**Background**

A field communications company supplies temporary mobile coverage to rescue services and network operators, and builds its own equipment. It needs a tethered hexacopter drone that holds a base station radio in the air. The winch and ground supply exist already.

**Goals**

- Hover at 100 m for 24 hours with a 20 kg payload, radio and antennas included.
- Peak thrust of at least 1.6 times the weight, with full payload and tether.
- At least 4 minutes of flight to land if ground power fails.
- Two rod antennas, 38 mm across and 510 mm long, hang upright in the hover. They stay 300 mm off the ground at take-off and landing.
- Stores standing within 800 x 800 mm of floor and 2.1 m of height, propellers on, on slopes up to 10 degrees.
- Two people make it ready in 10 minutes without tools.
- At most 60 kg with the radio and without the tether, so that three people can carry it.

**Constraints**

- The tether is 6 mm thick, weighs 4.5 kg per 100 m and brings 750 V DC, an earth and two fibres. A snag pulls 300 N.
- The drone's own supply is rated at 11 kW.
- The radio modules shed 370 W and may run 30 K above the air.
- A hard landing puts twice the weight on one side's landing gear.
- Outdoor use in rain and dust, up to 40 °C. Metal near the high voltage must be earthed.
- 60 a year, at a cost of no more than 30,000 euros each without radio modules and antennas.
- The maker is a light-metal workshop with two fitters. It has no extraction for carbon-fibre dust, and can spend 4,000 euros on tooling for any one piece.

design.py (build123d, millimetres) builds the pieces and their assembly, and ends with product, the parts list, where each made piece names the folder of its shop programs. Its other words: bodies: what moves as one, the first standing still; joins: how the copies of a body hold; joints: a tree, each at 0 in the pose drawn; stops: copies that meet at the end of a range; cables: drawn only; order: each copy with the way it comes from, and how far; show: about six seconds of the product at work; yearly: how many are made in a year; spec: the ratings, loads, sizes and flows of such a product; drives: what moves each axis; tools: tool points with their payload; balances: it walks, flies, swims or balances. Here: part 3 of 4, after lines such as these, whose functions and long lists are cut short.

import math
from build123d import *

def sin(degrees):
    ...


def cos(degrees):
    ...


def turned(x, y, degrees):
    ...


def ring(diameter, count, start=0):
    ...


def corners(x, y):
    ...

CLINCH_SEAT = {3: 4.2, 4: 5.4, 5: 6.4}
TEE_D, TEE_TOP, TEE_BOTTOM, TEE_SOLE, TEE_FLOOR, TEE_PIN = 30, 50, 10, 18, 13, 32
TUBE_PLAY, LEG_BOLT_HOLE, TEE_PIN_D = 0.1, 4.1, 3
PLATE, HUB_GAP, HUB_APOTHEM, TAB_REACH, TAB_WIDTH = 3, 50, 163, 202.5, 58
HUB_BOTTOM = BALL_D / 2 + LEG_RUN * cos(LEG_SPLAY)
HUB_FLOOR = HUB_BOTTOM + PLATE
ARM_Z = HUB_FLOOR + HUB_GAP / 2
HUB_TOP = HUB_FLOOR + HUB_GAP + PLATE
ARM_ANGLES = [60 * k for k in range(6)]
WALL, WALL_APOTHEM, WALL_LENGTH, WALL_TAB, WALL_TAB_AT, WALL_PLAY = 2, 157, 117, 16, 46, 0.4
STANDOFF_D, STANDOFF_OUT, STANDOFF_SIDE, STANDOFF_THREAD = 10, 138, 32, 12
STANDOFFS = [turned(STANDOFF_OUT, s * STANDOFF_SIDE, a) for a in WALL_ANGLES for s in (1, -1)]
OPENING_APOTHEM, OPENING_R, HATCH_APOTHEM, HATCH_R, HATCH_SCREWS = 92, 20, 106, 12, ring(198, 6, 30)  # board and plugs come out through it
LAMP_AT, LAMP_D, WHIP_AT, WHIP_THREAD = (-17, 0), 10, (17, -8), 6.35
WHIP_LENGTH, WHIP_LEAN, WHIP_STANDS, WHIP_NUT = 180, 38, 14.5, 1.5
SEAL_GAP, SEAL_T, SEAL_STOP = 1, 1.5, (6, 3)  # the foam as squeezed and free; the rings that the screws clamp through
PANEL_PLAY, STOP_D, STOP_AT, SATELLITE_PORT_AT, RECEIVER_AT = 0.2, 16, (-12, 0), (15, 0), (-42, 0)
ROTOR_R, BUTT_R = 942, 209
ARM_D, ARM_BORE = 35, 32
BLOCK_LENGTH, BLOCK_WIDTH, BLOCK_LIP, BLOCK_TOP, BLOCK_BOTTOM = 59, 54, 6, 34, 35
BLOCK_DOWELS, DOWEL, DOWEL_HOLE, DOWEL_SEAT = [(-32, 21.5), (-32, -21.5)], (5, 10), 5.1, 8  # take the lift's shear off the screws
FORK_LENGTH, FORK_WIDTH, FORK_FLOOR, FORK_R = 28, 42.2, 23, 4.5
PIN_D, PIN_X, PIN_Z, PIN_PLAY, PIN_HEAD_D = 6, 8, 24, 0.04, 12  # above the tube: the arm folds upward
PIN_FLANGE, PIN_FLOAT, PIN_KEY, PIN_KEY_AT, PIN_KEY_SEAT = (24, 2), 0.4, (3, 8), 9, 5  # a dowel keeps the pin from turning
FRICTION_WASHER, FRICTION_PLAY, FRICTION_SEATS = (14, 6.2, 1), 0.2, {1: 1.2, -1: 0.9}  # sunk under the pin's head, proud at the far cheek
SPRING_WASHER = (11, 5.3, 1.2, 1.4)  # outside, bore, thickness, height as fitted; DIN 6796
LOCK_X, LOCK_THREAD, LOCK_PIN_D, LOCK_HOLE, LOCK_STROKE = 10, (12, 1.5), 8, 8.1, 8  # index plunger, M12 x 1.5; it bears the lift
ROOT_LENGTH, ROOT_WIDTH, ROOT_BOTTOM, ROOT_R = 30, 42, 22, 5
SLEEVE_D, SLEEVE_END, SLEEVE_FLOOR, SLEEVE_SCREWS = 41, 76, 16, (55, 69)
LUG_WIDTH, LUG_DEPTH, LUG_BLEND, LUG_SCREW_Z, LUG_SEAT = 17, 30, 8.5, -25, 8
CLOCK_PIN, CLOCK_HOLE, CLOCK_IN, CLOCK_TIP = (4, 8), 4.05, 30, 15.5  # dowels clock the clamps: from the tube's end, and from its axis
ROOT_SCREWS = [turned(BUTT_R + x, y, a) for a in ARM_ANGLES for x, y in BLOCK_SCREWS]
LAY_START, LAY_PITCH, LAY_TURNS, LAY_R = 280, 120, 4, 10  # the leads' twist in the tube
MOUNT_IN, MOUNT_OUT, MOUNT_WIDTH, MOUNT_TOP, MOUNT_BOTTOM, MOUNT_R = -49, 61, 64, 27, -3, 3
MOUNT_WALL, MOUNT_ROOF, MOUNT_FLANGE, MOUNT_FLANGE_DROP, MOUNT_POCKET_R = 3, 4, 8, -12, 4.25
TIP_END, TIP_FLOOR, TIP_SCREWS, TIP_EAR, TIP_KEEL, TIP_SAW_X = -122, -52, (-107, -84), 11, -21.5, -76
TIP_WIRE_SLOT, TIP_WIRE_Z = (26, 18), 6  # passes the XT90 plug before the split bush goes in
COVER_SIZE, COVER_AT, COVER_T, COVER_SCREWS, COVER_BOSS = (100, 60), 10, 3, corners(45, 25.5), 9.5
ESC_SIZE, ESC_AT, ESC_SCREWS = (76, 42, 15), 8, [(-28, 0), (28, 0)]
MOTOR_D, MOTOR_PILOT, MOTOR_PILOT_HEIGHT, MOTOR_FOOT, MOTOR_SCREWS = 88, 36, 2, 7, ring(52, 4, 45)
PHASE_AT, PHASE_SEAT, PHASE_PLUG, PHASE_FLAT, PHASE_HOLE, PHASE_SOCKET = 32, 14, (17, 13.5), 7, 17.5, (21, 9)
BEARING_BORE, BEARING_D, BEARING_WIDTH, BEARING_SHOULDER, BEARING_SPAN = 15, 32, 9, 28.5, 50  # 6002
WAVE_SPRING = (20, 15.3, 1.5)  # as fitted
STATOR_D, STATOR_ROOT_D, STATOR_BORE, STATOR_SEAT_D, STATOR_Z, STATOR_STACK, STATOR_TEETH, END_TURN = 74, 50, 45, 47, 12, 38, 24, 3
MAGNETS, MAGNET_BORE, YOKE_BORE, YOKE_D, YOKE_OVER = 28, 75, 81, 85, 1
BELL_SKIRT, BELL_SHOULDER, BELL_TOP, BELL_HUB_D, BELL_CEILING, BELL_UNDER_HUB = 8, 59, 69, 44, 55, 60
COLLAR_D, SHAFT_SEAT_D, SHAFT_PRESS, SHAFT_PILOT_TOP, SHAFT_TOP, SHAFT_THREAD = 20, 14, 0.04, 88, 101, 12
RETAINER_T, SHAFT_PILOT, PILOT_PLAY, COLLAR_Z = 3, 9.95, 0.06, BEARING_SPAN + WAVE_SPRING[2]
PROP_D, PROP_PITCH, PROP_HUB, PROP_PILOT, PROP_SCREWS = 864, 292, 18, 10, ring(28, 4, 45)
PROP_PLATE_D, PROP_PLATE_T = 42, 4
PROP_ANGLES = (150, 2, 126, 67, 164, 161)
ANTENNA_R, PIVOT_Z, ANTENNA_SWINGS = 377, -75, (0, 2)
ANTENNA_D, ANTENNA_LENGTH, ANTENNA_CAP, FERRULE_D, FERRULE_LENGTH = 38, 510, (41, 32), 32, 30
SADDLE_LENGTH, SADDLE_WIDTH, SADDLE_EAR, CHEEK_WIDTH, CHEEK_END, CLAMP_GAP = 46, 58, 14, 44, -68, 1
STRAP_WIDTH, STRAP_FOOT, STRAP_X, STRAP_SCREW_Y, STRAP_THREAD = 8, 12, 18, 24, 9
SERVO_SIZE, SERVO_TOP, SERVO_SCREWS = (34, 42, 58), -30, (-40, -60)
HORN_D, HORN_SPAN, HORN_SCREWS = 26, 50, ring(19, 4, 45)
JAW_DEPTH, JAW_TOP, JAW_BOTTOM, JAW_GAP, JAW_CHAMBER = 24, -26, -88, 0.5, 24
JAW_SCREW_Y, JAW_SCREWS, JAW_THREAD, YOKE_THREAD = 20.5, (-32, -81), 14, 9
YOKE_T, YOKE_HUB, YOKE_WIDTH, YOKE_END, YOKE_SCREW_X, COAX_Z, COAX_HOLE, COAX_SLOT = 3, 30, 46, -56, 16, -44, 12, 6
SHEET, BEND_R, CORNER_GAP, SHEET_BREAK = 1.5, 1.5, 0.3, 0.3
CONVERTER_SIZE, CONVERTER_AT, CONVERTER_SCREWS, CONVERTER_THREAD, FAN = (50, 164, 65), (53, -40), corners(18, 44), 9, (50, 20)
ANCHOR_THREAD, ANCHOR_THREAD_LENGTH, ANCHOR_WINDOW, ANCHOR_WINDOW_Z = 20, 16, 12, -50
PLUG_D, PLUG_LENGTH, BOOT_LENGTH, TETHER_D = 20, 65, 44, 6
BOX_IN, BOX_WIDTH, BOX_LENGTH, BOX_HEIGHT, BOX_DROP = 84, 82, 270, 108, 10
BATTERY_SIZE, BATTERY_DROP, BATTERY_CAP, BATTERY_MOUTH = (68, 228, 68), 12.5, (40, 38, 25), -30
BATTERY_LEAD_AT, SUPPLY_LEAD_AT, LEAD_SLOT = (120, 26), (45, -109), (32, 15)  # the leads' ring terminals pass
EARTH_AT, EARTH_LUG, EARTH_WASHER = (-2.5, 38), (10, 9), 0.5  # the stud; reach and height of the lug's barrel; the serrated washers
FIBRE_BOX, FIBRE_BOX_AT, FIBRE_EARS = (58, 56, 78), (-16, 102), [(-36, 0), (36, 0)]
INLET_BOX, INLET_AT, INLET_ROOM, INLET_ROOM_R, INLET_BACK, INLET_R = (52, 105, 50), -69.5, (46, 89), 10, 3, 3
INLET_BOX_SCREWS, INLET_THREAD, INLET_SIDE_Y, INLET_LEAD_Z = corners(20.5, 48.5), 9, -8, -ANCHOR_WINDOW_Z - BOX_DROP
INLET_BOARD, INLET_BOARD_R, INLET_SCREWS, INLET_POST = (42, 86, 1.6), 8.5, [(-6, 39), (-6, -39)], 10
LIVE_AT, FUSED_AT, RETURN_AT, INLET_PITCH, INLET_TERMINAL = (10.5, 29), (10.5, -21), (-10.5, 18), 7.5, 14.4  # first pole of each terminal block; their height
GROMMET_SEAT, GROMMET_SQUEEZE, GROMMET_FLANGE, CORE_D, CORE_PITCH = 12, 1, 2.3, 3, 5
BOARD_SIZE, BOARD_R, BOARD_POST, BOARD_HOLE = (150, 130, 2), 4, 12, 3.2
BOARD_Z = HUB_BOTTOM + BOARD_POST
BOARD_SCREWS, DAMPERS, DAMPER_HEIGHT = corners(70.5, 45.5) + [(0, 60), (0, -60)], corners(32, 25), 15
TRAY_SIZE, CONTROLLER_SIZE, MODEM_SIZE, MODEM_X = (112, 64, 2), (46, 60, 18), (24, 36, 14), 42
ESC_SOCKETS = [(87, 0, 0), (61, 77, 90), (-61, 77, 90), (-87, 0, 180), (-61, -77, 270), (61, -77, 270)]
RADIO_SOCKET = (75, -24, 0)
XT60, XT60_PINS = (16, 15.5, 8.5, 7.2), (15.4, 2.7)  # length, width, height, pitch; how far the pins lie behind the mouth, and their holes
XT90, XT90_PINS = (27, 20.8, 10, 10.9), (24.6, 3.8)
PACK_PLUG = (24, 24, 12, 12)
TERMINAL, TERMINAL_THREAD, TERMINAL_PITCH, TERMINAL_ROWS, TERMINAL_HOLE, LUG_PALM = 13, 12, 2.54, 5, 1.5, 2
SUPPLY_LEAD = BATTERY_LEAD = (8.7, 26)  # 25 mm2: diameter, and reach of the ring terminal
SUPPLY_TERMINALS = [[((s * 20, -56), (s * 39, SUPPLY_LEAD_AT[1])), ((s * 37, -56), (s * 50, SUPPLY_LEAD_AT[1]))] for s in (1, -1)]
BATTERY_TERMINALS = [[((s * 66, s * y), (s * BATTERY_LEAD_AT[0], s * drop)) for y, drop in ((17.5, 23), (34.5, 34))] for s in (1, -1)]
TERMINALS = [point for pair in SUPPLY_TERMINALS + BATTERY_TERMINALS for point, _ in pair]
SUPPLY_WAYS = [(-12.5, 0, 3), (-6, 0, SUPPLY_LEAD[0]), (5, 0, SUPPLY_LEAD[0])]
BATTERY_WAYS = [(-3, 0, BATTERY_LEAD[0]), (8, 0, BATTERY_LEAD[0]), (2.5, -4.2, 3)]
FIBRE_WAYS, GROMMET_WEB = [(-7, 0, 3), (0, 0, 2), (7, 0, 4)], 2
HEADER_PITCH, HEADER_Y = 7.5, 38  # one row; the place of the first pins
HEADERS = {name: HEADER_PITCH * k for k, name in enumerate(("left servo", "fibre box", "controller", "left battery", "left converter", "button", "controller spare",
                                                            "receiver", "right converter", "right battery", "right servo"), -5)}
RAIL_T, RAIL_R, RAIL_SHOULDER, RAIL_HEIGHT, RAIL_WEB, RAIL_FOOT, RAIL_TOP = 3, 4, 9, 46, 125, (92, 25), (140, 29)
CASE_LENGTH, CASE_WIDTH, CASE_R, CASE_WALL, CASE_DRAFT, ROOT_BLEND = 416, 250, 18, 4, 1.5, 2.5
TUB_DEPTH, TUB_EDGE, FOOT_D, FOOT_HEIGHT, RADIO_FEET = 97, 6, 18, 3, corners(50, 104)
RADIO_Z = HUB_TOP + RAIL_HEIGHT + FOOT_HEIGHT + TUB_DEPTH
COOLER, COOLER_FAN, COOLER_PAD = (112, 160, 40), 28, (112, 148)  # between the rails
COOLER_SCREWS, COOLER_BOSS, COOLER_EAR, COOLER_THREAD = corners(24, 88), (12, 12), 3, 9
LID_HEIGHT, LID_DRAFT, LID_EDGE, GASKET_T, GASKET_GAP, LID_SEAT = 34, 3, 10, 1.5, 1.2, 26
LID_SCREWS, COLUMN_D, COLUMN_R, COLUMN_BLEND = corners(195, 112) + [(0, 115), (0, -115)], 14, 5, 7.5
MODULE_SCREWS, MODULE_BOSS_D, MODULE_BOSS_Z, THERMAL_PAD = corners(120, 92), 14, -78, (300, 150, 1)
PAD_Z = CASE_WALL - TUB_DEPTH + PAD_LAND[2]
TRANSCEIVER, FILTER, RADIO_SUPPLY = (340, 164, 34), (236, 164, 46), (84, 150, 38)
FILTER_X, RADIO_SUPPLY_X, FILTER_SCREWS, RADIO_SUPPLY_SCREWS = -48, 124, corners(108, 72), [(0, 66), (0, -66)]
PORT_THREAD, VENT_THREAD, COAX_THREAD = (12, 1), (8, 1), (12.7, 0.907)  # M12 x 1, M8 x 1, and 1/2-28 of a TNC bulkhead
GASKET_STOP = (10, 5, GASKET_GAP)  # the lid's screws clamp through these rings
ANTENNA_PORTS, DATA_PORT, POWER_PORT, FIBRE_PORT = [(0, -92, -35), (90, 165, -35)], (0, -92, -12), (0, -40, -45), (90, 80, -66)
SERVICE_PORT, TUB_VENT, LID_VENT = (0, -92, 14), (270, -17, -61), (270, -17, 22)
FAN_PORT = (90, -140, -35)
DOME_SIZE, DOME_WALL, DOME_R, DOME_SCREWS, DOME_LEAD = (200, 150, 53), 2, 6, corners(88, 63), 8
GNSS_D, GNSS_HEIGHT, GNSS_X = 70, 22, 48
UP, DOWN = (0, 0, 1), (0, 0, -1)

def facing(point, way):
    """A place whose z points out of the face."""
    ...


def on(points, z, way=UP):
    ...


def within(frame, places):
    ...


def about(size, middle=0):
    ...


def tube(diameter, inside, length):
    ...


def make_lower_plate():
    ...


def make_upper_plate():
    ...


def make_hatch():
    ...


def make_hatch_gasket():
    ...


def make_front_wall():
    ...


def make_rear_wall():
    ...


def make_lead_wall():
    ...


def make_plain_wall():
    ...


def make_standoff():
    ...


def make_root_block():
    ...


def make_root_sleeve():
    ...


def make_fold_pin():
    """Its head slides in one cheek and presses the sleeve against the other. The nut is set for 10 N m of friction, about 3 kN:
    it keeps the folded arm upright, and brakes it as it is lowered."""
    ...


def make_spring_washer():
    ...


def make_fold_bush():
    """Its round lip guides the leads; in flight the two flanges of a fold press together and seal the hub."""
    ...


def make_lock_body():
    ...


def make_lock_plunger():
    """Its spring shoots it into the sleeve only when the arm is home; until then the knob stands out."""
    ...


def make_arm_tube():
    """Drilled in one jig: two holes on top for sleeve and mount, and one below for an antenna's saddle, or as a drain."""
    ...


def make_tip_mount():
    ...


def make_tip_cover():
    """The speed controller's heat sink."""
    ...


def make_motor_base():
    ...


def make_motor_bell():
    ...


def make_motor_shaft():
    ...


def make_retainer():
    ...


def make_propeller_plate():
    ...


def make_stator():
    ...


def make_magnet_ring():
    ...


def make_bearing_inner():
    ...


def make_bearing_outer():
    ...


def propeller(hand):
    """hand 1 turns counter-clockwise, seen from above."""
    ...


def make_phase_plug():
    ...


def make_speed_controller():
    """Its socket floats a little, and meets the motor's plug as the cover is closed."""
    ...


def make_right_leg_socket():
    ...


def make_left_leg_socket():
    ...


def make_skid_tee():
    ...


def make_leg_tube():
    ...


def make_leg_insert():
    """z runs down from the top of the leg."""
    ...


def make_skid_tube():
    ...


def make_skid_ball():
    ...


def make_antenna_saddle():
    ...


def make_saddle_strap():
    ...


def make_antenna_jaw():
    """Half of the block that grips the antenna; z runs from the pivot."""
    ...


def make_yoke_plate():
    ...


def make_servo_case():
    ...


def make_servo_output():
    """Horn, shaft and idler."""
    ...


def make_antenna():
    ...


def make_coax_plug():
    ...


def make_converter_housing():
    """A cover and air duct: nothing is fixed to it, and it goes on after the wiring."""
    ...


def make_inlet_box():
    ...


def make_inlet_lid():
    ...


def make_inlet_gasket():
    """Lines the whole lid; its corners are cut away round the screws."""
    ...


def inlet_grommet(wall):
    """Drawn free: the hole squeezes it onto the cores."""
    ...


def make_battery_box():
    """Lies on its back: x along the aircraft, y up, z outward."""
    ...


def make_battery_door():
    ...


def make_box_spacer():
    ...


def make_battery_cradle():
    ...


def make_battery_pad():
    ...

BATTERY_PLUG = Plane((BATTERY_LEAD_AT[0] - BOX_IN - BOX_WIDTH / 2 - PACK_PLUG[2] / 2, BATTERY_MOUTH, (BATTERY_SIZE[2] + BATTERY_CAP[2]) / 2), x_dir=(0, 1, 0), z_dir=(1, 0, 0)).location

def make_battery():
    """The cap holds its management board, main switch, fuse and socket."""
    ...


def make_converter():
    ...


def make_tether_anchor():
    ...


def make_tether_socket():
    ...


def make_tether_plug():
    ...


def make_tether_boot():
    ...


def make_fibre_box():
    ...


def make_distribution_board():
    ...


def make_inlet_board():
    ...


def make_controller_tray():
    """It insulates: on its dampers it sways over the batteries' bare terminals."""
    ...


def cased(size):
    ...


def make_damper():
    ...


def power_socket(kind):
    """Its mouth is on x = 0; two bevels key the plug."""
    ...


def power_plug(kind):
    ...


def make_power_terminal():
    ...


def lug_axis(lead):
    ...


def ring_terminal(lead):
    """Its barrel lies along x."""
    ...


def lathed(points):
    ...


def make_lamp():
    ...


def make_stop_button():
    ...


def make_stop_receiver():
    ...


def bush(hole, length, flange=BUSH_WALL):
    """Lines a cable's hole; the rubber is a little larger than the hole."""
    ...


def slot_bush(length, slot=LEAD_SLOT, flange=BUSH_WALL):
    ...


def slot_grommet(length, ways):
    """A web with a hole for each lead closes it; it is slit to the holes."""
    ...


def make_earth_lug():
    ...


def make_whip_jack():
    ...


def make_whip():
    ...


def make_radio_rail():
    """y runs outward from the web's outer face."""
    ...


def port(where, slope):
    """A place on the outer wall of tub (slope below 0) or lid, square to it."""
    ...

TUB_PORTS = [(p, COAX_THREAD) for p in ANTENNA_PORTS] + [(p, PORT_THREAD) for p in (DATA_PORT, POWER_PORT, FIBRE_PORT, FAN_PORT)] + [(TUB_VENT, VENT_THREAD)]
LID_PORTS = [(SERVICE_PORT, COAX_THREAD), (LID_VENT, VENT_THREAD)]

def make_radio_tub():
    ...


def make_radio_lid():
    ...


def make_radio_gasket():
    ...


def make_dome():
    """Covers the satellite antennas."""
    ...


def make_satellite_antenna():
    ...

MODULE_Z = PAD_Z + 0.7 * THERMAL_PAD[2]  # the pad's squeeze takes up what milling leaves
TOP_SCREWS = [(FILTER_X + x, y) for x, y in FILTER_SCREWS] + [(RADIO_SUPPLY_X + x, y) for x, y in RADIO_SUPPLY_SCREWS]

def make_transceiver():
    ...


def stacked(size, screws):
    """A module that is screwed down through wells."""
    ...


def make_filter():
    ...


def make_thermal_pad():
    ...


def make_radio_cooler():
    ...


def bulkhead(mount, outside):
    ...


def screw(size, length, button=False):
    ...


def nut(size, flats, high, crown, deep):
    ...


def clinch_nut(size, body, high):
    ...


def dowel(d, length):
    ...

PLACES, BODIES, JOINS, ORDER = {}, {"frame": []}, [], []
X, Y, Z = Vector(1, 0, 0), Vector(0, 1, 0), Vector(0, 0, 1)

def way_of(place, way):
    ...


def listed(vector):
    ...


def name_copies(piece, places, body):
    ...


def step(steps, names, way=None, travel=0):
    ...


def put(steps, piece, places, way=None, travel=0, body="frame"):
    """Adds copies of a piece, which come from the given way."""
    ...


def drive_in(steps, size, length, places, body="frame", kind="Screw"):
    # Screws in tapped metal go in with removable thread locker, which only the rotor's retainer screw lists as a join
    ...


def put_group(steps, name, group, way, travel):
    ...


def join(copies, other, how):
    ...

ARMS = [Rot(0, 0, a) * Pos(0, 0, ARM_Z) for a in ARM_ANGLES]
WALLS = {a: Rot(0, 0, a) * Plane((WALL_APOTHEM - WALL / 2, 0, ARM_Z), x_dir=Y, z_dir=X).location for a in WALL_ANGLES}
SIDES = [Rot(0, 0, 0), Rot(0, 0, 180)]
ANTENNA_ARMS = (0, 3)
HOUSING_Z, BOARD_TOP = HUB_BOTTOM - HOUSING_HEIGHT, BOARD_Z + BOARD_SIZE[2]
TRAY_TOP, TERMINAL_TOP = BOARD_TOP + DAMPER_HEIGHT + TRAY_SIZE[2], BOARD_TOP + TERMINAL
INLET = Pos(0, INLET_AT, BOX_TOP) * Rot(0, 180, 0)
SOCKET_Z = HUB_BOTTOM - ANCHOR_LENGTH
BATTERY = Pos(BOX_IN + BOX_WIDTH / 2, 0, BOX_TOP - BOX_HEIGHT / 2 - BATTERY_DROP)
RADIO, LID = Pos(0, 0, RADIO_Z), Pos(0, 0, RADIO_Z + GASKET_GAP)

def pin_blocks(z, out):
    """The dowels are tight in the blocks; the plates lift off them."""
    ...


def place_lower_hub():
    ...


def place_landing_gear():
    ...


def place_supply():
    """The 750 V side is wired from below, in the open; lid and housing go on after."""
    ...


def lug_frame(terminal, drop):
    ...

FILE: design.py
def place_avionics():
    unit, tray_unit = [], []
    pcb = put(unit, "Distribution board", Pos(0, 0, BOARD_Z))
    sockets = [Pos(x, y, BOARD_TOP) * Rot(0, 0, angle) for x, y, angle in ESC_SOCKETS + [RADIO_SOCKET]]
    kinds = ["XT90"] * len(ESC_SOCKETS) + ["XT60"]
    names = [put(unit, f"{kind} socket", place, Z, 10) for kind, place in zip(kinds, sockets)]
    terminals = [Pos(*point, BOARD_TOP) for point in TERMINALS]
    join(names + put(unit, "Power terminal", terminals, Z, 10), pcb, "solder")
    put_group(ORDER, "power distribution", unit, Z, 60)
    drive_in(ORDER, 3, 6, on(BOARD_SCREWS, BOARD_TOP), kind="Button screw")
    for piece, pairs in (("Supply lug", SUPPLY_TERMINALS), ("Battery lug", BATTERY_TERMINALS)):
        put(ORDER, piece, [lug_frame(*ends) for pair in pairs for ends in pair], Z, 10)
    drive_in(ORDER, 6, 12, within(Pos(0, 0, TERMINAL + LUG_PALM), terminals))
    for kind, place, socket in zip(kinds, sockets, names):  # the plugs hold by their sprung contacts and pull off by hand
        join(put(ORDER, f"{kind} plug", place, way_of(place, X), 10), socket, "press")
    put(ORDER, "Damper", on(DAMPERS, BOARD_TOP), Z, 15)
    shelf = put(tray_unit, "Controller tray", Pos(0, 0, TRAY_TOP - TRAY_SIZE[2]))
    join([put(tray_unit, "Flight controller", Pos(0, 0, TRAY_TOP), Z, 10), put(tray_unit, "Telemetry modem", Pos(MODEM_X, 0, TRAY_TOP), Z, 10)], shelf, "glue")  # on adhesive foam pads
    put_group(ORDER, "flight control", tray_unit, Z, 40)
    drive_in(ORDER, 3, 6, on(DAMPERS, TRAY_TOP), kind="Button screw")


def through_panel(unit, piece, size, angle, point):
    """From outside, on its sealing washer, with a nut inside."""
    out = way_of(WALLS[angle], Z)
    put(unit, piece, WALLS[angle] * Pos(*point, WALL), out, 20)
    put(unit, f"Panel nut M{size}", WALLS[angle] * facing((*point, 0), DOWN), -out, 20)


def place_upper_hub():
    for angle, piece in ((30, "Lead wall"), (90, "Rear wall"), (150, "Lead wall"), (210, "Plain wall"), (270, "Front wall"), (330, "Lead wall")):
        unit, face = [], WALLS[angle] * Pos(0, 0, WALL)
        out, wall = way_of(face, Z), put(unit, piece, WALLS[angle])
        if piece == "Lead wall":
            through_panel(unit, "Power port" if angle == 330 else "Signal port", PORT_THREAD[0], angle, (0, 0))
        if piece == "Rear wall":
            through_panel(unit, "Signal port", PORT_THREAD[0], angle, SATELLITE_PORT_AT)
            through_panel(unit, "Stop receiver", PORT_THREAD[0], angle, RECEIVER_AT)
            through_panel(unit, "Stop button", STOP_D, angle, STOP_AT)
        if piece == "Front wall":
            through_panel(unit, "Lamp", LAMP_D, angle, LAMP_AT)
            put(unit, "Whip jack", face * Pos(WHIP_AT), -out, 12)
            put(unit, "Whip nut", face * Pos(WHIP_AT), out, 12)
        join(["Lower plate-1", "Upper plate-1"], wall, "glue")  # bedded in silicone all round, to both plates and both blocks
        if piece == "Plain wall":
            step(ORDER, [wall], Z, 60)
        else:
            put_group(ORDER, f"wall {angle}", unit, Z, 60)
    put(ORDER, "Upper plate", Pos(0, 0, HUB_TOP - PLATE), Z, 20)
    pin_blocks(HUB_TOP, Z)
    drive_in(ORDER, 4, 12, on(ROOT_SCREWS, HUB_TOP))
    drive_in(ORDER, 5, 12, on([p for p in STANDOFFS if abs(p[1]) < STANDOFF_OUT - 1], HUB_TOP))


def close_hatch():
    """After the arms' leads are plugged in; all else that leaves the hub has a port in a wall or goes down through the lower plate."""
    put(ORDER, "Hatch gasket", Pos(0, 0, HUB_TOP + (SEAL_GAP - SEAL_T) / 2), Z, 20)
    put(ORDER, "Seal stop", on(HATCH_SCREWS, HUB_TOP), Z, 20)
    put(ORDER, "Hatch", Pos(0, 0, HUB_TOP + SEAL_GAP), Z, 20)
    drive_in(ORDER, 3, 6, on(HATCH_SCREWS, HUB_TOP + SEAL_GAP + WALL), kind="Button screw")


def rotor_frame(k):
    return ARMS[k] * Pos(ROTOR_R, 0, MOUNT_TOP) * Rot(0, 0, PROP_ANGLES[k] - ARM_ANGLES[k])


def build_motor(k):
    """The lower bearing takes the lift. The wave spring loads both, and no fit presses through their balls."""
    motor, bell_unit, arm, rotor = [], [], f"arm {k + 1}", f"rotor {k + 1}"
    foot, spun = ARMS[k] * Pos(ROTOR_R, 0, MOUNT_TOP), rotor_frame(k)
    base = put(motor, "Motor base", foot, body=arm)
    join([put(motor, "Phase plug", foot * Pos(PHASE_AT, 0, 0), -Z, 15, arm), put(motor, "Stator", foot * Pos(0, 0, STATOR_Z), Z, BEARING_SPAN, arm)], base, "glue")
    for z, way in ((0, -Z), (BEARING_SPAN - BEARING_WIDTH, Z)):
        outer, inner = name_copies("Bearing outer ring", [foot * Pos(0, 0, z)], arm), name_copies("Bearing inner ring", [spun * Pos(0, 0, z)], rotor)
        step(motor, outer + inner, way, 15)
        join(outer, base, "glue")  # retaining compound for 150 C: the aluminium post grows away from a press fit
    bell = put(bell_unit, "Motor bell", spun, body=rotor)
    shaft = put(bell_unit, "Motor shaft", spun, -Z, SHAFT_TOP, rotor)
    # Bell, shaft and magnets are balanced together, to G 2.5, with putty under the crown
    join(put(bell_unit, "Magnet ring", spun * Pos(0, 0, STATOR_Z - YOKE_OVER), -Z, BELL_TOP, rotor), bell, "glue")
    join(bell, shaft, "press")
    put(bell_unit, "Wave spring", spun * Pos(0, 0, BEARING_SPAN), -Z, BELL_TOP, rotor)
    put_group(motor, f"bell {k + 1}", bell_unit, Z, BELL_TOP)
    put(motor, "Retainer", spun * Pos(0, 0, -RETAINER_T), -Z, 10, rotor)
    join(drive_in(motor, 5, 12, [spun * facing((0, 0, -RETAINER_T), DOWN)], rotor), shaft, "glue")  # thread locker
    return motor


def place_arm(k):
    unit, cover_unit, arm = [], [], f"arm {k + 1}"
    root, tip, out, across = ARMS[k] * Pos(BUTT_R, 0, 0), ARMS[k] * Pos(ROTOR_R, 0, 0), way_of(ARMS[k], X), way_of(ARMS[k], Y)
    mount = put(unit, "Tip mount", tip, body=arm)
    put_group(unit, f"motor {k + 1}", build_motor(k), Z, 20)
    drive_in(unit, 4, 10, within(tip, on(MOTOR_SCREWS, MOUNT_TOP - MOUNT_ROOF, DOWN)), arm)
    join(put(unit, "Arm bush", tip * Plane((MOUNT_IN + MOUNT_FLANGE, 0, TIP_WIRE_Z), x_dir=Y, z_dir=X).location, out, 15, arm), mount, "press")
    put(cover_unit, "Tip cover", tip * Pos(COVER_AT, 0, MOUNT_BOTTOM), body=arm)
    put(cover_unit, "Speed controller", tip * Pos(ESC_AT, 0, MOUNT_BOTTOM), Z, 10, arm)
    drive_in(cover_unit, 3, 8, within(tip * Pos(ESC_AT, 0, 0), on(ESC_SCREWS, MOUNT_BOTTOM - COVER_T, DOWN)), arm)
    put_group(unit, f"controller {k + 1}", cover_unit, -Z, 40)
    drive_in(unit, 3, 8, within(tip * Pos(COVER_AT, 0, 0), on(COVER_SCREWS, MOUNT_BOTTOM - COVER_T, DOWN)), arm)
    arm_tube = put(unit, "Arm tube", root * Plane((SLEEVE_FLOOR, 0, 0), x_dir=Z, z_dir=X).location, -out, 80, arm)
    sleeve = put(unit, "Root sleeve", root, -out, 70, arm)
    join([mount, sleeve], arm_tube, "clamp")
    for clamp, place in ((mount, tip * Pos(TIP_FLOOR - CLOCK_IN, 0, CLOCK_TIP)), (sleeve, root * Pos(SLEEVE_FLOOR + CLOCK_IN, 0, CLOCK_TIP))):
        join(put(unit, "Clock pin", place, Z, 15, arm), clamp, "press")
    join(put(unit, "Fold bush", root * facing((0, 0, 0), -X), -out, 15, arm), sleeve, "press")
    for s, depth in FRICTION_SEATS.items():
        join(put(unit, "Friction washer", root * facing((PIN_X, s * (ROOT_WIDTH / 2 - depth), PIN_Z), Y * s), across * s, 10, arm), sleeve, "glue")
    drive_in(unit, 4, 16, [frame * facing((x, LUG_SEAT, LUG_SCREW_Z), Y) for frame, along in ((tip, TIP_SCREWS), (root, SLEEVE_SCREWS)) for x in along], arm)
    put_group(ORDER, f"arm unit {k + 1}", unit, out, FORK_LENGTH + 10)
    put(ORDER, "Fold pin", root * Plane((PIN_X, 0, PIN_Z), x_dir=-Z, z_dir=Y).location, across, BLOCK_WIDTH + 15)
    cheek = root * facing((PIN_X, -BLOCK_WIDTH / 2, PIN_Z), -Y)
    put(ORDER, "Spring washer", cheek, -across, 15)
    put(ORDER, "Lock nut M5", cheek * Pos(0, 0, SPRING_WASHER[3]), -across, 15)
    lock = [root * facing((LOCK_X, 0, -BLOCK_BOTTOM), DOWN)]
    step(ORDER, name_copies("Lock body", lock, "frame") + name_copies("Lock plunger", lock, f"lock {k + 1}"), -Z, 25)


def place_radio():
    unit, lid_unit, top = [], [], MODULE_Z + TRANSCEIVER[2]
    tub = put(unit, "Radio tub", RADIO)
    join(put(unit, "Thermal pad", RADIO * Pos(0, 0, PAD_Z), Z, TUB_DEPTH), tub, "glue")
    put(unit, "Transceiver", RADIO * Pos(0, 0, MODULE_Z), Z, TUB_DEPTH)
    drive_in(unit, 5, 12, within(RADIO, on(MODULE_SCREWS, MODULE_BOSS_Z + 4)))
    put(unit, "Duplex filter", RADIO * Pos(FILTER_X, 0, top), Z, TUB_DEPTH)
    put(unit, "Radio supply", RADIO * Pos(RADIO_SUPPLY_X, 0, top), Z, TUB_DEPTH)
    drive_in(unit, 4, 12, within(RADIO, on(TOP_SCREWS, top + 5)))
    # The ports go in with thread sealant
    for piece, (where, _) in zip(("Antenna port", "Antenna port", "Data port", "Power port", "Fibre port", "Signal port", "Vent plug"), TUB_PORTS):
        put(unit, piece, place := RADIO * port(where, -CASE_DRAFT), way_of(place, Z), 15)
    put(unit, "Radio gasket", RADIO * Pos(0, 0, (GASKET_GAP - GASKET_T) / 2), Z, 10)
    put(unit, "Gasket stop", within(RADIO, on(LID_SCREWS, 0)), Z, 10)
    lid = put(lid_unit, "Radio lid", LID)
    for piece, (where, _) in zip(("Service port", "Vent plug"), LID_PORTS):
        put(lid_unit, piece, place := LID * port(where, LID_DRAFT), way_of(place, Z), 15)
    join(put(lid_unit, "Satellite antenna", [LID * Pos(s * GNSS_X, 0, LID_HEIGHT) for s in (1, -1)], Z, 10), lid, "glue")  # on adhesive foam pads
    put(lid_unit, "Dome", LID * Pos(0, 0, LID_HEIGHT), Z, 30)
    drive_in(lid_unit, 4, 12, within(LID, on(DOME_SCREWS, LID_HEIGHT + 6)))
    put_group(unit, "radio lid", lid_unit, Z, 20)
    drive_in(unit, 4, 35, within(LID, on(LID_SCREWS, LID_SEAT)))
    put(unit, "Radio cooler", RADIO * Pos(0, 0, -TUB_DEPTH - FOOT_HEIGHT), -Z, 30)  # on thermal paste
    drive_in(unit, 4, 10, within(RADIO, on(COOLER_SCREWS, -TUB_DEPTH - COOLER_BOSS[1] - COOLER_EAR, DOWN)))
    put(unit, "Radio rail", [side * Pos(0, RAIL_WEB, HUB_TOP) for side in SIDES], -Z, 30)
    drive_in(unit, 6, 12, on(RADIO_FEET, HUB_TOP + RAIL_HEIGHT - RAIL_T, DOWN))
    put_group(ORDER, "radio", unit, Z, 60)
    drive_in(ORDER, 5, 16, on(corners(STANDOFF_SIDE, STANDOFF_OUT), HUB_TOP + RAIL_T))
    put(ORDER, "Telemetry whip", WALLS[270] * Pos(*WHIP_AT, WALL + WHIP_NUT), -Y, 12)


def pivot_frame(n):
    return ARMS[ANTENNA_ARMS[n]] * Pos(ANTENNA_R, 0, PIVOT_Z) * Rot(0, -ANTENNA_SWINGS[n], 0)


def place_antenna(n, k):
    unit, rod, arm, body = [], [], f"arm {k + 1}", f"antenna {n + 1}"
    at = ARMS[k] * Pos(ANTENNA_R, 0, 0)
    pivot = pivot_frame(n)
    saddle = put(unit, "Antenna saddle", at, body=arm)
    join(put(unit, "Clock pin", at * facing((0, 0, -CLOCK_TIP), DOWN), Z, 15, arm), saddle, "press")
    step(unit, name_copies("Servo case", [at], arm) + name_copies("Servo output", [pivot * Rot(90, 0, 0)], body), -Z, 50)
    for s in (1, -1):
        drive_in(unit, 3, 10, [at * facing((s * SADDLE_LENGTH / 2, 0, z), X * s) for z in SERVO_SCREWS], arm, "Button screw")
    antenna = put(rod, "Antenna", pivot * Pos(0, 0, JAW_BOTTOM), body=body)
    put(rod, "Coax plug", pivot * Pos(0, 0, JAW_BOTTOM + FERRULE_LENGTH), Z, 15, body)
    for side in SIDES:
        join(put(rod, "Antenna jaw", pivot * side, way_of(pivot * side, X), 30, body), antenna, "clamp")
    for side in SIDES:
        drive_in(rod, 4, 35, [pivot * side * facing((JAW_DEPTH, -JAW_SCREW_Y, z), X) for z in JAW_SCREWS], body)
    put_group(unit, f"rod {n + 1}", rod, -Z, 20)
    for side in SIDES:
        plate = pivot * side * Pos(0, -HORN_SPAN / 2, 0) * Rot(90, 0, 0)
        yoke = put(unit, "Yoke plate", plate, way_of(plate, Z), 10, body)
        if side is SIDES[1]:
            join(put(unit, "Panel bush", plate * Pos(0, COAX_Z, YOKE_T), way_of(plate, Z), 10, body), yoke, "press")
        drive_in(unit, 3, 6, within(plate, on(HORN_SCREWS, YOKE_T)), body, "Button screw")
        drive_in(unit, 4, 10, within(plate, on([(x, COAX_Z) for x in about(2 * YOKE_SCREW_X)], YOKE_T)), body, "Button screw")
    put_group(ORDER, f"antenna unit {n + 1}", unit, -Z, 25)
    straps = put(ORDER, "Saddle strap", [at * Pos(s * STRAP_X, 0, 0) for s in (1, -1)], Z, 30, arm)
    drive_in(ORDER, 4, 20, within(at, on(corners(STRAP_X, STRAP_SCREW_Y), STRAP_FOOT)), arm)
    join([saddle, *straps], f"Arm tube-{k + 1}", "clamp")


def place_propeller(k):
    spun, rotor, top = rotor_frame(k), f"rotor {k + 1}", BELL_TOP + PROP_HUB + PROP_PLATE_T
    put(ORDER, "Counter-clockwise propeller" if k % 2 else "Clockwise propeller", spun * Pos(0, 0, BELL_TOP), Z, 45, rotor)
    put(ORDER, "Propeller plate", spun * Pos(0, 0, BELL_TOP + PROP_HUB), Z, 20, rotor)
    drive_in(ORDER, 4, 30, within(spun, on(PROP_SCREWS, top)), rotor, "Button screw")
    put(ORDER, "Washer M8", spun * Pos(0, 0, top), Z, 15, rotor)
    put(ORDER, "Dome nut M8", spun * Pos(0, 0, top + 1.6), Z, 15, rotor)


COIL_ARM, COIL_R, COIL_SIZE, COIL_TURNS, COAX_TIE_R = 2, 338, (40, 68), 5, 300

place_lower_hub()
place_landing_gear()
place_supply()
place_avionics()
place_upper_hub()
for index in range(6):
    place_arm(index)
close_hatch()
place_radio()
for number, index in enumerate(ANTENNA_ARMS):
    place_antenna(number, index)
for index, reach in [(COIL_ARM, COIL_R)] + [(k, COAX_TIE_R) for k in ANTENNA_ARMS]:
    ORDER.append({"put": (tie := name_copies("Cable tie", [ARMS[index] * facing((reach, 0, 0), X)], f"arm {index + 1}")), "in_place": "tied"})
    join(tie, f"Arm tube-{index + 1}", "tie")
step(ORDER, name_copies("Tether plug", [Pos(0, 0, SOCKET_Z - 3)], "frame") + name_copies("Tether boot", [Pos(0, 0, SOCKET_Z - 3 - PLUG_LENGTH)], "frame"), -Z, 20)
for index in range(6):
    place_propeller(index)

# ---------------------------------------------------------------- harness
CABLES = []
RED, BLACK, GREY, ORANGE = "red rubber", "black rubber", "grey rubber", "#f08a1e plastic"


def spots(body, frame, *points):
    return [(body, (frame * Pos(*point)).position) for point in points]


def fixed(*points):
    return spots("frame", Pos(), *points)


def cable(diameter, finish, through):
    CABLES.append({"d": diameter, "finish": finish, "through": [[body, listed(point), listed(way.normalized())] for body, point, way in through]})


def runs(diameter, path):
    """Straight runs, with bends of a little over three diameters at the corners."""
    through = [(*path[0], path[1][1] - path[0][1])]
    for (_, before), (body, corner), (_, after) in zip(path, path[1:], path[2:]):
        a, b = (corner - before).normalized(), (after - corner).normalized()
        reach = max(3.15 * diameter * math.tan(math.radians(a.get_angle(b)) / 2), 4)
        through += [(body, corner - a * reach, a), (body, corner + b * reach, b)]
    return through + [(*path[-1], path[-1][1] - path[-2][1])]


def laid(diameter, finish, path):
    cable(diameter, finish, runs(diameter, path))


def twist(k, phase):
    """The open twist in an arm's tube holds 60 mm of spare lead; the fold draws 40 of it."""
    through = []
    for quarter in range(4 * LAY_TURNS + 1):
        y, z = turned(LAY_R, 0, phase + 90 * quarter)
        through.append((*spots(f"arm {k + 1}", ARMS[k], (LAY_START + LAY_PITCH * quarter / 4, y, z))[0], way_of(ARMS[k], Vector(LAY_PITCH / math.tau, -z, y))))
    return through


def draped(diameter, finish, path, start, end):
    """Hangs freely through the points."""
    ways = [(b - a).normalized() + (c - b).normalized() for (_, a), (_, b), (_, c) in zip(path, path[1:], path[2:])]
    cable(diameter, finish, [(*spot, way) for spot, way in zip(path, [start, *ways, end])])


def plug_frame(kind, spot):
    return Pos(spot[0], spot[1], BOARD_TOP + kind[2] / 2) * Rot(0, 0, spot[2]) * Pos(14, 0, 0)


def from_header(name, z, y=HEADER_Y + 4):
    """The small leads end in keyed plugs on the board's headers, and are drawn without them"""
    return fixed((HEADERS[name], y, BOARD_TOP), (HEADERS[name], y, z))


def wire_drives():
    """Across the fold an arm's three leads share a braided sleeve, which is not drawn"""
    controller_z, esc_end = TRAY_TOP + 9, ROTOR_R + ESC_AT - ESC_SIZE[0] / 2
    signal_starts = [[(23, -22), (75, -22)], [(19, 30), (19, 60)], [(-19, 30), (-19, 60)], [(-23, 0), (-75, 0)], [(-12, -30), (-12, -60)], [(12, -30), (12, -60)]]
    for k, arm in enumerate(ARMS):
        body = f"arm {k + 1}"
        for s, finish in ((1, RED), (-1, BLACK)):
            y, plug = s * 2.6, spots("frame", plug_frame(XT90, ESC_SOCKETS[k]), (0, s * XT90[3] / 2, 0), (7, s * XT90[3] / 2, 0))
            cable(4.5, finish, runs(4.5, plug + spots("frame", arm, (135, y, 0), (195, y, 0))) + runs(4.5, spots(body, arm, (225, y, 0), (240, y, 0)))
                  + twist(k, 90 - 90 * s) + runs(4.5, spots(body, arm, (800, y, 0), (815, y, 0), (860, y, 4.5), (esc_end, y, 4.5))))
        cable(3, GREY, runs(3, fixed(*[(x, y, controller_z) for x, y in signal_starts[k]]) + spots("frame", arm, (130, 0, 6), (195, 0, 6)))
              + runs(3, spots(body, arm, (225, 0, 6), (240, 0, 6))) + twist(k, 90) + runs(3, spots(body, arm, (800, 0, 6), (815, 0, 6), (860, 0, 9.5), (esc_end, 0, 9.5))))
        for x, y in ring(5, 3):
            laid(4, BLACK, spots(body, arm * Pos(ROTOR_R + PHASE_AT + x, y, 0), (0, 0, MOUNT_TOP + MOTOR_FOOT), (0, 0, MOUNT_TOP + STATOR_Z - END_TURN)))


def wire_tether():
    window, tails, (box_x, box_y) = HUB_BOTTOM + ANCHOR_WINDOW_Z, SOCKET_Z + 12, FIBRE_BOX_AT
    # The tether is 100 m long and ends at the winch and supply on the ground; it is drawn to the floor
    laid(TETHER_D, "#d8d4cc plastic", fixed((0, 0, SOCKET_Z - 3 - PLUG_LENGTH - BOOT_LENGTH), (0, 0, TETHER_D / 2)))
    laid(2, ORANGE, fixed((1, 2, tails), (1, 2, HUB_FLOOR + 6), (box_x, box_y, HUB_FLOOR + 6), (box_x, box_y, HUB_BOTTOM)))
    x, y = EARTH_AT[0], EARTH_AT[1] - EARTH_LUG[0]
    laid(3, "green rubber", fixed((x, 3, tails), (x, 3, window), (x, y, window), (x, y, HUB_BOTTOM - EARTH_LUG[1])))

    def to_pole(corner, block, pole):
        x, y = block[0], block[1] - pole * INLET_PITCH
        return spots("frame", INLET, (*corner, INLET_LEAD_Z), (x, y, INLET_LEAD_Z), (x, y, INLET_POST + INLET_BOARD[2] + INLET_TERMINAL))

    # The 750 V leads are double-insulated, for 1500 V
    for finish, core, first, others, skip in ((RED, CORE_PITCH / 2, LIVE_AT, FUSED_AT, 0), (BLACK, -CORE_PITCH / 2, RETURN_AT, RETURN_AT, 1)):
        laid(CORE_D, finish, fixed((-core, -1, tails), (-core, -1, window)) + to_pole((core, INLET_ROOM[1] / 2 - 3), first, 0))
        for pole, s in enumerate((-1, 1), skip):
            y = INLET_SIDE_Y - core
            laid(CORE_D, finish, spots("frame", INLET, (s * (CONVERTER_AT[0] - CONVERTER_SIZE[0] / 2), y, INLET_LEAD_Z)) + to_pole((s * (INLET_ROOM[0] / 2 - 5), y), others, pole))


def from_lug(lead, terminal, drop):
    return spots("frame", lug_frame(terminal, drop), (lead[1], 0, lug_axis(lead))) + fixed((*drop, TERMINAL_TOP + lug_axis(lead)))


def wire_supply():
    low, high, (x, y) = TRAY_TOP + 14.5, TRAY_TOP + 18, BATTERY_LEAD_AT
    for s, hand, side, supply, battery in zip((1, -1), ("right", "left"), SIDES, SUPPLY_TERMINALS, BATTERY_TERMINALS):
        plug, middle = side * BATTERY * BATTERY_PLUG, PACK_PLUG[2] / 2
        for finish, pole, ends, pack_ends in zip((RED, BLACK), (PACK_PLUG[3] / 2, -PACK_PLUG[3] / 2), supply, battery):
            laid(SUPPLY_LEAD[0], finish, from_lug(SUPPLY_LEAD, *ends) + fixed((*ends[1], HUB_BOTTOM)))
            laid(BATTERY_LEAD[0], finish, from_lug(BATTERY_LEAD, *pack_ends) + spots("frame", plug, (abs(pack_ends[1][1]) - BATTERY_MOUTH, pole, middle), (14, pole, middle)))
        drop = (s * (SUPPLY_LEAD_AT[0] - 12.5), SUPPLY_LEAD_AT[1])
        laid(3, GREY, from_header(f"{hand} converter", low, HEADER_Y + 13) + fixed((s * 66, 54, low), (s * 66, -50, low), (*drop, low), (*drop, HUB_BOTTOM)))
        laid(3, GREY, from_header(f"{hand} battery", high, HEADER_Y + 8) + fixed((s * 80, 46, high), (s * (x + 4.2), s * (y + 2.5), high))
             + spots("frame", plug, (y + 2.5 - BATTERY_MOUTH, 0, middle + 4.2), (14, 0, middle + 4.2)))


PORT_INSIDE, PORT_OUTSIDE = WALL - 10, WALL + 28


def through_wall(angle, x, y, *outward):
    return spots("frame", WALLS[angle], *[(x, y, z) for z in outward])


def wire_avionics():
    z, (box_x, box_y) = TRAY_TOP + 9, FIBRE_BOX_AT
    laid(3, GREY, fixed((23, 0, z), (MODEM_X - MODEM_SIZE[0] / 2, 0, z)))
    laid(2.5, BLACK, fixed((MODEM_X, -MODEM_SIZE[1] / 2, z + 2), (MODEM_X, -70, z + 2), (WHIP_AT[0], -95, z + 2)) + through_wall(270, *WHIP_AT, -35, -8))
    laid(3, GREY, fixed((-19, -30, z), (-19, -100, z)) + through_wall(270, *LAMP_AT, -30, WALL - 12))
    laid(3, RED, from_header("button", z - 5) + through_wall(90, *STOP_AT, -40, WALL - 16))
    laid(3, RED, from_header("receiver", z - 9) + through_wall(90, *RECEIVER_AT, -40, PORT_INSIDE))
    for name, x in (("controller", -20), ("controller spare", 8)):
        laid(3, GREY, from_header(name, z + 5) + fixed((x, CONTROLLER_SIZE[1] / 2, z + 5)))
    laid(3, RED, from_header("fibre box", z - 8, HEADER_Y + 1) + fixed((box_x - 7, box_y, z - 8), (box_x - 7, box_y, HUB_BOTTOM)))
    laid(4, "blue rubber", fixed((-3.75, 30, z - 3), (-3.75, 60, z - 3), (box_x + 7, box_y, z - 3), (box_x + 7, box_y, HUB_BOTTOM)))
    laid(3, BLACK, fixed((3.75, 30, z + 4), (3.75, 80, z + 4)) + through_wall(90, *SATELLITE_PORT_AT, -25, PORT_INSIDE))
    dome = RADIO_Z + GASKET_GAP + LID_HEIGHT + DOME_LEAD
    for s in (1, -1):
        x = s * 1.7
        laid(3, BLACK, through_wall(90, SATELLITE_PORT_AT[0] - x, 0, PORT_OUTSIDE, 45)
             + fixed((x - 15, 195, 765), (x - 10, 131, 815), (x, 131, dome), (x, 55, dome), (s * GNSS_X, 55, dome), (s * GNSS_X, GNSS_D / 2, dome)))


# The coaxial leads, along their arms; the loops are their slack for the folds
COAX_FALLS = [[(268, -89, 132), (293, -72, 100)], [(180, -178, 130), (215, -172, 112), (236, -120, 76)]]
COAX_LOOPS = [[(300, -55, 27), (302, -25, -10), (290, -26, -46), (266, -31, -60), (247, -37, -38), (260, -38, 4), (300, -34, 27), (353, -2, 27), (384, 42, 8), (384, 50, -50)],
              [(250, -45, 42), (256, 10, 34), (252, 30, -2), (274, 30, -30), (296, 30, -2), (274, 35, 24), (252, 37, -2), (276, 38, -42), (304, 36, -20), (296, 26, 18),
               (324, 38, 27), (367, 58, 27), (386, 62, 6), (382, 50, -45)]]

def wire_payload():
    for n, (k, header, wall) in enumerate(zip(ANTENNA_ARMS, ("right servo", "left servo"), (30, 150))):
        arm, body, side = ARMS[k], f"arm {k + 1}", 1 - 2 * n
        laid(3.5, BLACK, from_header(header, ARM_Z + 8) + through_wall(wall, 0, 0, -25, PORT_INSIDE))
        laid(3.5, BLACK, through_wall(wall, 0, 0, PORT_OUTSIDE, 46)
             + spots("frame", arm, (205, side * 62, -30)) + spots(body, arm, (265, side * 34, -8), (310, side * 24, -6), (335, side * 46, -34), (ANTENNA_R - 8, side * 46, -40), (ANTENNA_R - 8, side * SERVO_SIZE[1] / 2, -40)))
        outlet = RADIO * port(ANTENNA_PORTS[n], -CASE_DRAFT)
        draped(5, BLACK, spots("frame", outlet, (0, 0, 28)) + spots("frame", arm, *COAX_FALLS[n]) + spots(body, arm, *COAX_LOOPS[n])
               + spots(f"antenna {n + 1}", pivot_frame(n), (0, 50, COAX_Z + 22), (0, 30, COAX_Z), (0, 20, COAX_Z)), way_of(outlet, Z), way_of(arm, -Y))
    right, left = (RADIO * port(where, -CASE_DRAFT) for where in ANTENNA_PORTS)
    laid(3.6, GREY, spots("frame", right, (0, 0, -10), (0, 0, -24)) + spots("frame", RADIO, (150, -100, -35), (40, -100, -35), (40, -FILTER[1] / 2, -35)))
    laid(3.6, GREY, spots("frame", left, (0, 0, -10), (0, 0, -42)))
    end, side = TRANSCEIVER[0] / 2, -FILTER[1] / 2
    laid(3, "blue rubber", spots("frame", RADIO * port(DATA_PORT, -CASE_DRAFT), (0, 0, -10), (0, 0, -24)) + spots("frame", RADIO, (end + 14, -68, -12), (end + 14, -68, -70), (end, -68, -70)))
    laid(3, GREY, spots("frame", LID * port(SERVICE_PORT, LID_DRAFT), (0, 0, -10), (0, 0, -30)) + spots("frame", RADIO, (15, side - 13, 12), (15, side - 13, -25), (15, side, -25)))
    inlet = RADIO * port(POWER_PORT, -CASE_DRAFT)
    laid(6, BLACK, spots("frame", plug_frame(XT60, RADIO_SOCKET), (0, 0, 0), (21, 0, 0)) + through_wall(330, 0, 0, -29, PORT_INSIDE))
    laid(6, BLACK, through_wall(330, 0, 0, PORT_OUTSIDE, 50) + fixed((238, -82, 712), (275, -66, 750), (292, -52, 800)) + spots("frame", inlet, (0, 0, 78), (0, 0, 28)))
    laid(6, BLACK, spots("frame", inlet, (0, 0, -10), (0, 0, -41)))
    laid(4, BLACK, spots("frame", RADIO, (95, RADIO_SUPPLY[1] / 2, -35), (95, 100, -35), (95, 100, -68), (95, TRANSCEIVER[1] / 2, -68)))
    fans, fan_x, fan_z = RADIO * port(FAN_PORT, -CASE_DRAFT), (COOLER[0] + COOLER_FAN) / 2, -TUB_DEPTH - FOOT_HEIGHT - COOLER[2] / 2
    laid(3.5, BLACK, spots("frame", fans, (0, 0, -10), (0, 0, -49.2)))
    laid(3.5, BLACK, spots("frame", fans, (0, 0, 28), (0, 0, 42)) + spots("frame", RADIO, (135, 160, fan_z), (fan_x, 98, fan_z), (fan_x, COOLER[1] / 2, fan_z)))
    light = RADIO * port(FIBRE_PORT, -CASE_DRAFT)
    laid(2, ORANGE, spots("frame", light, (0, 0, -10), (0, 0, -41.5)))
    # The radio's fibre lead; its spare length hangs in a coil under the rear left arm, and its bow behind the hub is the slack for the fold
    arm, body, (wide, high) = ARMS[COIL_ARM], f"arm {COIL_ARM + 1}", COIL_SIZE
    coil = []
    for i in range(8 * COIL_TURNS + 1):
        turn = i / 8
        swell, y = 4.5 * cos(360 * turn / 2.5), 12 - 24 * turn / COIL_TURNS
        coil.append((COIL_R + (wide + swell) * sin(45 * i), y, -ARM_D / 2 - 8 - high + (high + swell) * cos(45 * i)))
    start = (FIBRE_BOX_AT[0], FIBRE_BOX_AT[1] + FIBRE_BOX[1] / 2, HUB_BOTTOM - 25)
    draped(5, ORANGE, fixed(start, (-22, 175, 665), (-32, 265, 700)) + spots(body, arm, (280, -22, -36), *coil, (362, -26, -8), (345, -26, 24), (290, -8, 40))
           + spots("frame", light, (0, 0, 70), (0, 0, 28)), Y, way_of(light, -Z))


wire_drives()
wire_tether()
wire_supply()
wire_avionics()
wire_payload()


def copies(piece, shape):
    return [place * shape for place in PLACES[piece]]


if __name__ == "__main__":
    assembly = Compound(children=[
        *copies("Lower plate", make_lower_plate()),  # Lower plate
        *copies("Upper plate", make_upper_plate()),  # Upper plate
        *copies("Hatch", make_hatch()),  # Hatch
        *copies("Hatch gasket", make_hatch_gasket()),  # Hatch gasket
        *copies("Front wall", make_front_wall()),  # Front wall
        *copies("Rear wall", make_rear_wall()),  # Rear wall
        *copies("Lead wall", make_lead_wall()),  # Lead wall
        *copies("Plain wall", make_plain_wall()),  # Plain wall
        *copies("Standoff", make_standoff()),  # Standoff
        *copies("Root block", make_root_block()),  # Root block
        *copies("Root sleeve", make_root_sleeve()),  # Root sleeve
        *copies("Fold pin", make_fold_pin()),  # Fold pin
        *copies("Tip mount", make_tip_mount()),  # Tip mount
        *copies("Tip cover", make_tip_cover()),  # Tip cover
        *copies("Motor base", make_motor_base()),  # Motor base
        *copies("Motor bell", make_motor_bell()),  # Motor bell
        *copies("Motor shaft", make_motor_shaft()),  # Motor shaft
        *copies("Retainer", make_retainer()),  # Retainer
        *copies("Propeller plate", make_propeller_plate()),  # Propeller plate
        *copies("Right leg socket", make_right_leg_socket()),  # Right leg socket
        *copies("Left leg socket", make_left_leg_socket()),  # Left leg socket
        *copies("Skid tee", make_skid_tee()),  # Skid tee
        *copies("Leg insert", make_leg_insert()),  # Leg insert
        *copies("Antenna saddle", make_antenna_saddle()),  # Antenna saddle
        *copies("Saddle strap", make_saddle_strap()),  # Saddle strap
        *copies("Antenna jaw", make_antenna_jaw()),  # Antenna jaw
        *copies("Yoke plate", make_yoke_plate()),  # Yoke plate
        *copies("Converter housing", make_converter_housing()),  # Converter housing
        *copies("Inlet box", make_inlet_box()),  # Inlet box
        *copies("Inlet lid", make_inlet_lid()),  # Inlet lid
        *copies("Inlet gasket", make_inlet_gasket()),  # Inlet gasket
        *copies("Battery box", make_battery_box()),  # Battery box
        *copies("Battery door", make_battery_door()),  # Battery door
        *copies("Box spacer", make_box_spacer()),  # Box spacer
        *copies("Battery cradle", make_battery_cradle()),  # Battery cradle
        *copies("Tether anchor", make_tether_anchor()),  # Tether anchor
        *copies("Distribution board", make_distribution_board()),  # Distribution board
        *copies("Inlet board", make_inlet_board()),  # Inlet board
        *copies("Controller tray", make_controller_tray()),  # Controller tray
        *copies("Radio rail", make_radio_rail()),  # Radio rail
        *copies("Radio tub", make_radio_tub()),  # Radio tub
        *copies("Radio lid", make_radio_lid()),  # Radio lid
        *copies("Radio gasket", make_radio_gasket()),  # Radio gasket
        *copies("Battery pad", make_battery_pad()),  # Battery pad
        *copies("Dome", make_dome()),  # Dome
        *copies("Stator", make_stator()),  # Stator
        *copies("Magnet ring", make_magnet_ring()),  # Magnet ring
        *copies("Speed controller", make_speed_controller()),  # Speed controller
        *copies("Leg tube", make_leg_tube()),  # Leg tube
        *copies("Skid tube", make_skid_tube()),  # Skid tube
        *copies("Skid ball", make_skid_ball()),  # Skid ball
        *copies("Servo case", make_servo_case()),  # Servo case
        *copies("Servo output", make_servo_output()),  # Servo output
        *copies("Antenna", make_antenna()),  # Antenna
        *copies("Coax plug", make_coax_plug()),  # Coax plug
        *copies("Battery", make_battery()),  # Battery
        *copies("Converter", make_converter()),  # Converter
        *copies("Tether socket", make_tether_socket()),  # Tether socket
        *copies("Tether plug", make_tether_plug()),  # Tether plug
        *copies("Tether boot", make_tether_boot()),  # Tether boot
        *copies("Fibre box", make_fibre_box()),  # Fibre box
        *copies("Damper", make_damper()),  # Damper
        *copies("Lamp", make_lamp()),  # Lamp
        *copies("Stop button", make_stop_button()),  # Stop button
        *copies("Stop receiver", make_stop_receiver()),  # Stop receiver
        *copies("Inlet grommet", inlet_grommet((INLET_BOX[0] - INLET_ROOM[0]) / 2)),  # Inlet grommet
        *copies("Tether grommet", inlet_grommet((INLET_BOX[1] - INLET_ROOM[1]) / 2)),  # Tether grommet
        *copies("Fold bush", make_fold_bush()),  # Fold bush
        *copies("Anchor bush", bush(ANCHOR_WINDOW, 5, flange=0)),  # Anchor bush
        *copies("Phase plug", make_phase_plug()),  # Phase plug
        *copies("Arm bush", slot_bush(MOUNT_IN + MOUNT_FLANGE - TIP_FLOOR, TIP_WIRE_SLOT, flange=0)),  # Arm bush
        *copies("Panel bush", bush(COAX_HOLE, YOKE_T + 1)),  # Panel bush
        *copies("Supply grommet", slot_grommet(PLATE, SUPPLY_WAYS)),  # Supply grommet
        *copies("Fibre grommet", slot_grommet(PLATE, FIBRE_WAYS)),  # Fibre grommet
        *copies("Battery grommet", slot_grommet(PLATE + BOX_DROP + SHEET, BATTERY_WAYS)),  # Battery grommet
        *copies("Earth stud", lathed([(0, 0), (4, 0), (4, 9.5), (3.1, 10), (0, 10)])),  # Earth stud
        *copies("Earth lug", make_earth_lug()),  # Earth lug
        *copies("Gasket stop", tube(*GASKET_STOP)),  # Gasket stop
        *copies("Seal stop", tube(*SEAL_STOP, SEAL_GAP)),  # Seal stop
        *copies("Lock body", make_lock_body()),  # Lock body
        *copies("Lock plunger", make_lock_plunger()),  # Lock plunger
        *copies("Friction washer", tube(*FRICTION_WASHER)),  # Friction washer
        *copies("Spring washer", make_spring_washer()),  # Spring washer
        *copies("Wave spring", tube(*WAVE_SPRING)),  # Wave spring
        *copies("Serrated washer M4", tube(8, 4.3, EARTH_WASHER)),  # Serrated washer M4
        *copies("Serrated washer M5", tube(10, 5.3, EARTH_WASHER)),  # Serrated washer M5
        *copies("Block dowel", dowel(*DOWEL)),  # Block dowel
        *copies("Whip nut", nut(WHIP_THREAD, 8, WHIP_NUT - 0.2, [(7.8, WHIP_NUT - 0.2), (7.4, WHIP_NUT)], WHIP_NUT)),  # Whip nut
        *copies("Whip jack", make_whip_jack()),  # Whip jack
        *copies("Satellite antenna", make_satellite_antenna()),  # Satellite antenna
        *copies("Transceiver", make_transceiver()),  # Transceiver
        *copies("Thermal pad", make_thermal_pad()),  # Thermal pad
        *copies("Radio cooler", make_radio_cooler()),  # Radio cooler
        *copies("Arm tube", make_arm_tube()),  # Arm tube
        *copies("Clockwise propeller", propeller(-1)),  # Clockwise propeller
        *copies("Counter-clockwise propeller", propeller(1)),  # Counter-clockwise propeller
        *copies("Bearing outer ring", make_bearing_outer()),  # Bearing outer ring
        *copies("Bearing inner ring", make_bearing_inner()),  # Bearing inner ring
        *copies("Flight controller", cased(CONTROLLER_SIZE)),  # Flight controller
        *copies("Telemetry modem", cased(MODEM_SIZE)),  # Telemetry modem
        *copies("Telemetry whip", make_whip()),  # Telemetry whip
        *copies("XT90 socket", power_socket(XT90)),  # XT90 socket
        *copies("XT60 socket", power_socket(XT60)),  # XT60 socket
        *copies("Power terminal", make_power_terminal()),  # Power terminal
        *copies("Supply lug", ring_terminal(SUPPLY_LEAD)),  # Supply lug
        *copies("Battery lug", ring_terminal(BATTERY_LEAD)),  # Battery lug
        *copies("XT90 plug", power_plug(XT90)),  # XT90 plug
        *copies("XT60 plug", power_plug(XT60)),  # XT60 plug
        *copies("Battery plug", power_plug(PACK_PLUG)),  # Battery plug
        *copies("Duplex filter", make_filter()),  # Duplex filter
        *copies("Radio supply", stacked(RADIO_SUPPLY, RADIO_SUPPLY_SCREWS)),  # Radio supply
        *copies("Antenna port", bulkhead(COAX_THREAD, [(17, 0), (17, 4), (14.5, 4), (14.5, 18), (9, 28)])),  # Antenna port
        *copies("Power port", bulkhead(PORT_THREAD, [(17, 0), (17, 4), (15, 4), (15, 18), (10, 28)])),  # Power port
        *copies("Fibre port", bulkhead(PORT_THREAD, [(17, 0), (17, 4), (14, 4), (14, 18), (8, 28)])),  # Fibre port
        *copies("Signal port", bulkhead(PORT_THREAD, [(17, 0), (17, 4), (14, 4), (14, 20), (9, 28)])),  # Signal port
        *copies("Data port", bulkhead(PORT_THREAD, [(16, 0), (16, 6), (21, 6), (21, 26), (18, 28)])),  # Data port
        *copies("Service port", bulkhead(COAX_THREAD, [(17, 0), (17, 3), (9, 3), (9, 22), (23, 22), (23, 42), (20, 44)])),  # Service port
        *copies("Vent plug", bulkhead(VENT_THREAD, [(12, 0), (12, 3), (9, 4)])),  # Vent plug
        *copies("Cable tie", tube(ARM_D + 2.6, ARM_D, 5)),  # Cable tie
        *copies("Tee pin", dowel(TEE_PIN_D, TEE_D)),  # Tee pin
        *copies("Pin key", dowel(*PIN_KEY)),  # Pin key
        *copies("Clock pin", dowel(*CLOCK_PIN)),  # Clock pin
        *copies("Board post", tube(CLINCH_SEAT[3], 3, BOARD_POST)),  # Board post
        *copies("Inlet post", tube(CLINCH_SEAT[3], 3, INLET_POST)),  # Inlet post
        *copies("Clinch nut M3", clinch_nut(3, 6.3, 1.5)),  # Clinch nut M3
        *copies("Clinch nut M4", clinch_nut(4, 7.9, 2)),  # Clinch nut M4
        *copies("Clinch nut M5", clinch_nut(5, 8.7, 2)),  # Clinch nut M5
        *copies("Lock nut M4", nut(4, 7, 3.2, [(6.6, 3.2), (5.6, 5)], 5)),  # Lock nut M4
        *copies("Lock nut M5", nut(5, 8, 4.7, [(7.5, 4.7), (6.4, 6.2)], 6.2)),  # Lock nut M5
        *copies("Panel nut M10", nut(LAMP_D, 16, 4.5, [(15, 4.5), (14, 5)], 5)),  # Panel nut M10
        *copies("Panel nut M12", nut(PORT_THREAD[0], 18, 5.4, [(17, 5.4), (16, 6)], 6)),  # Panel nut M12
        *copies("Panel nut M16", nut(STOP_D, 24, 7, [(23, 7), (21, 8)], 8)),  # Panel nut M16
        *copies("Dome nut M8", nut(8, 13, 6.4, [(12.3, 6.4), (12.3, 10), (10.6, 13), (6, 15.3), (1, 16)], 9.6)),  # Dome nut M8
        *copies("Washer M8", tube(16, 8.4, 1.6)),  # Washer M8
        *copies("Screw M3x8", screw(3, 8)),  # Screw M3x8
        *copies("Screw M4x8", screw(4, 8)),  # Screw M4x8
        *copies("Screw M4x10", screw(4, 10)),  # Screw M4x10
        *copies("Screw M4x12", screw(4, 12)),  # Screw M4x12
        *copies("Screw M4x16", screw(4, 16)),  # Screw M4x16
        *copies("Screw M4x20", screw(4, 20)),  # Screw M4x20
        *copies("Screw M4x35", screw(4, 35)),  # Screw M4x35
        *copies("Screw M4x40", screw(4, 40)),  # Screw M4x40
        *copies("Screw M5x8", screw(5, 8)),  # Screw M5x8
        *copies("Screw M5x12", screw(5, 12)),  # Screw M5x12
        *copies("Screw M5x16", screw(5, 16)),  # Screw M5x16
        *copies("Screw M6x12", screw(6, 12)),  # Screw M6x12
        *copies("Button screw M3x6", screw(3, 6, button=True)),  # Button screw M3x6
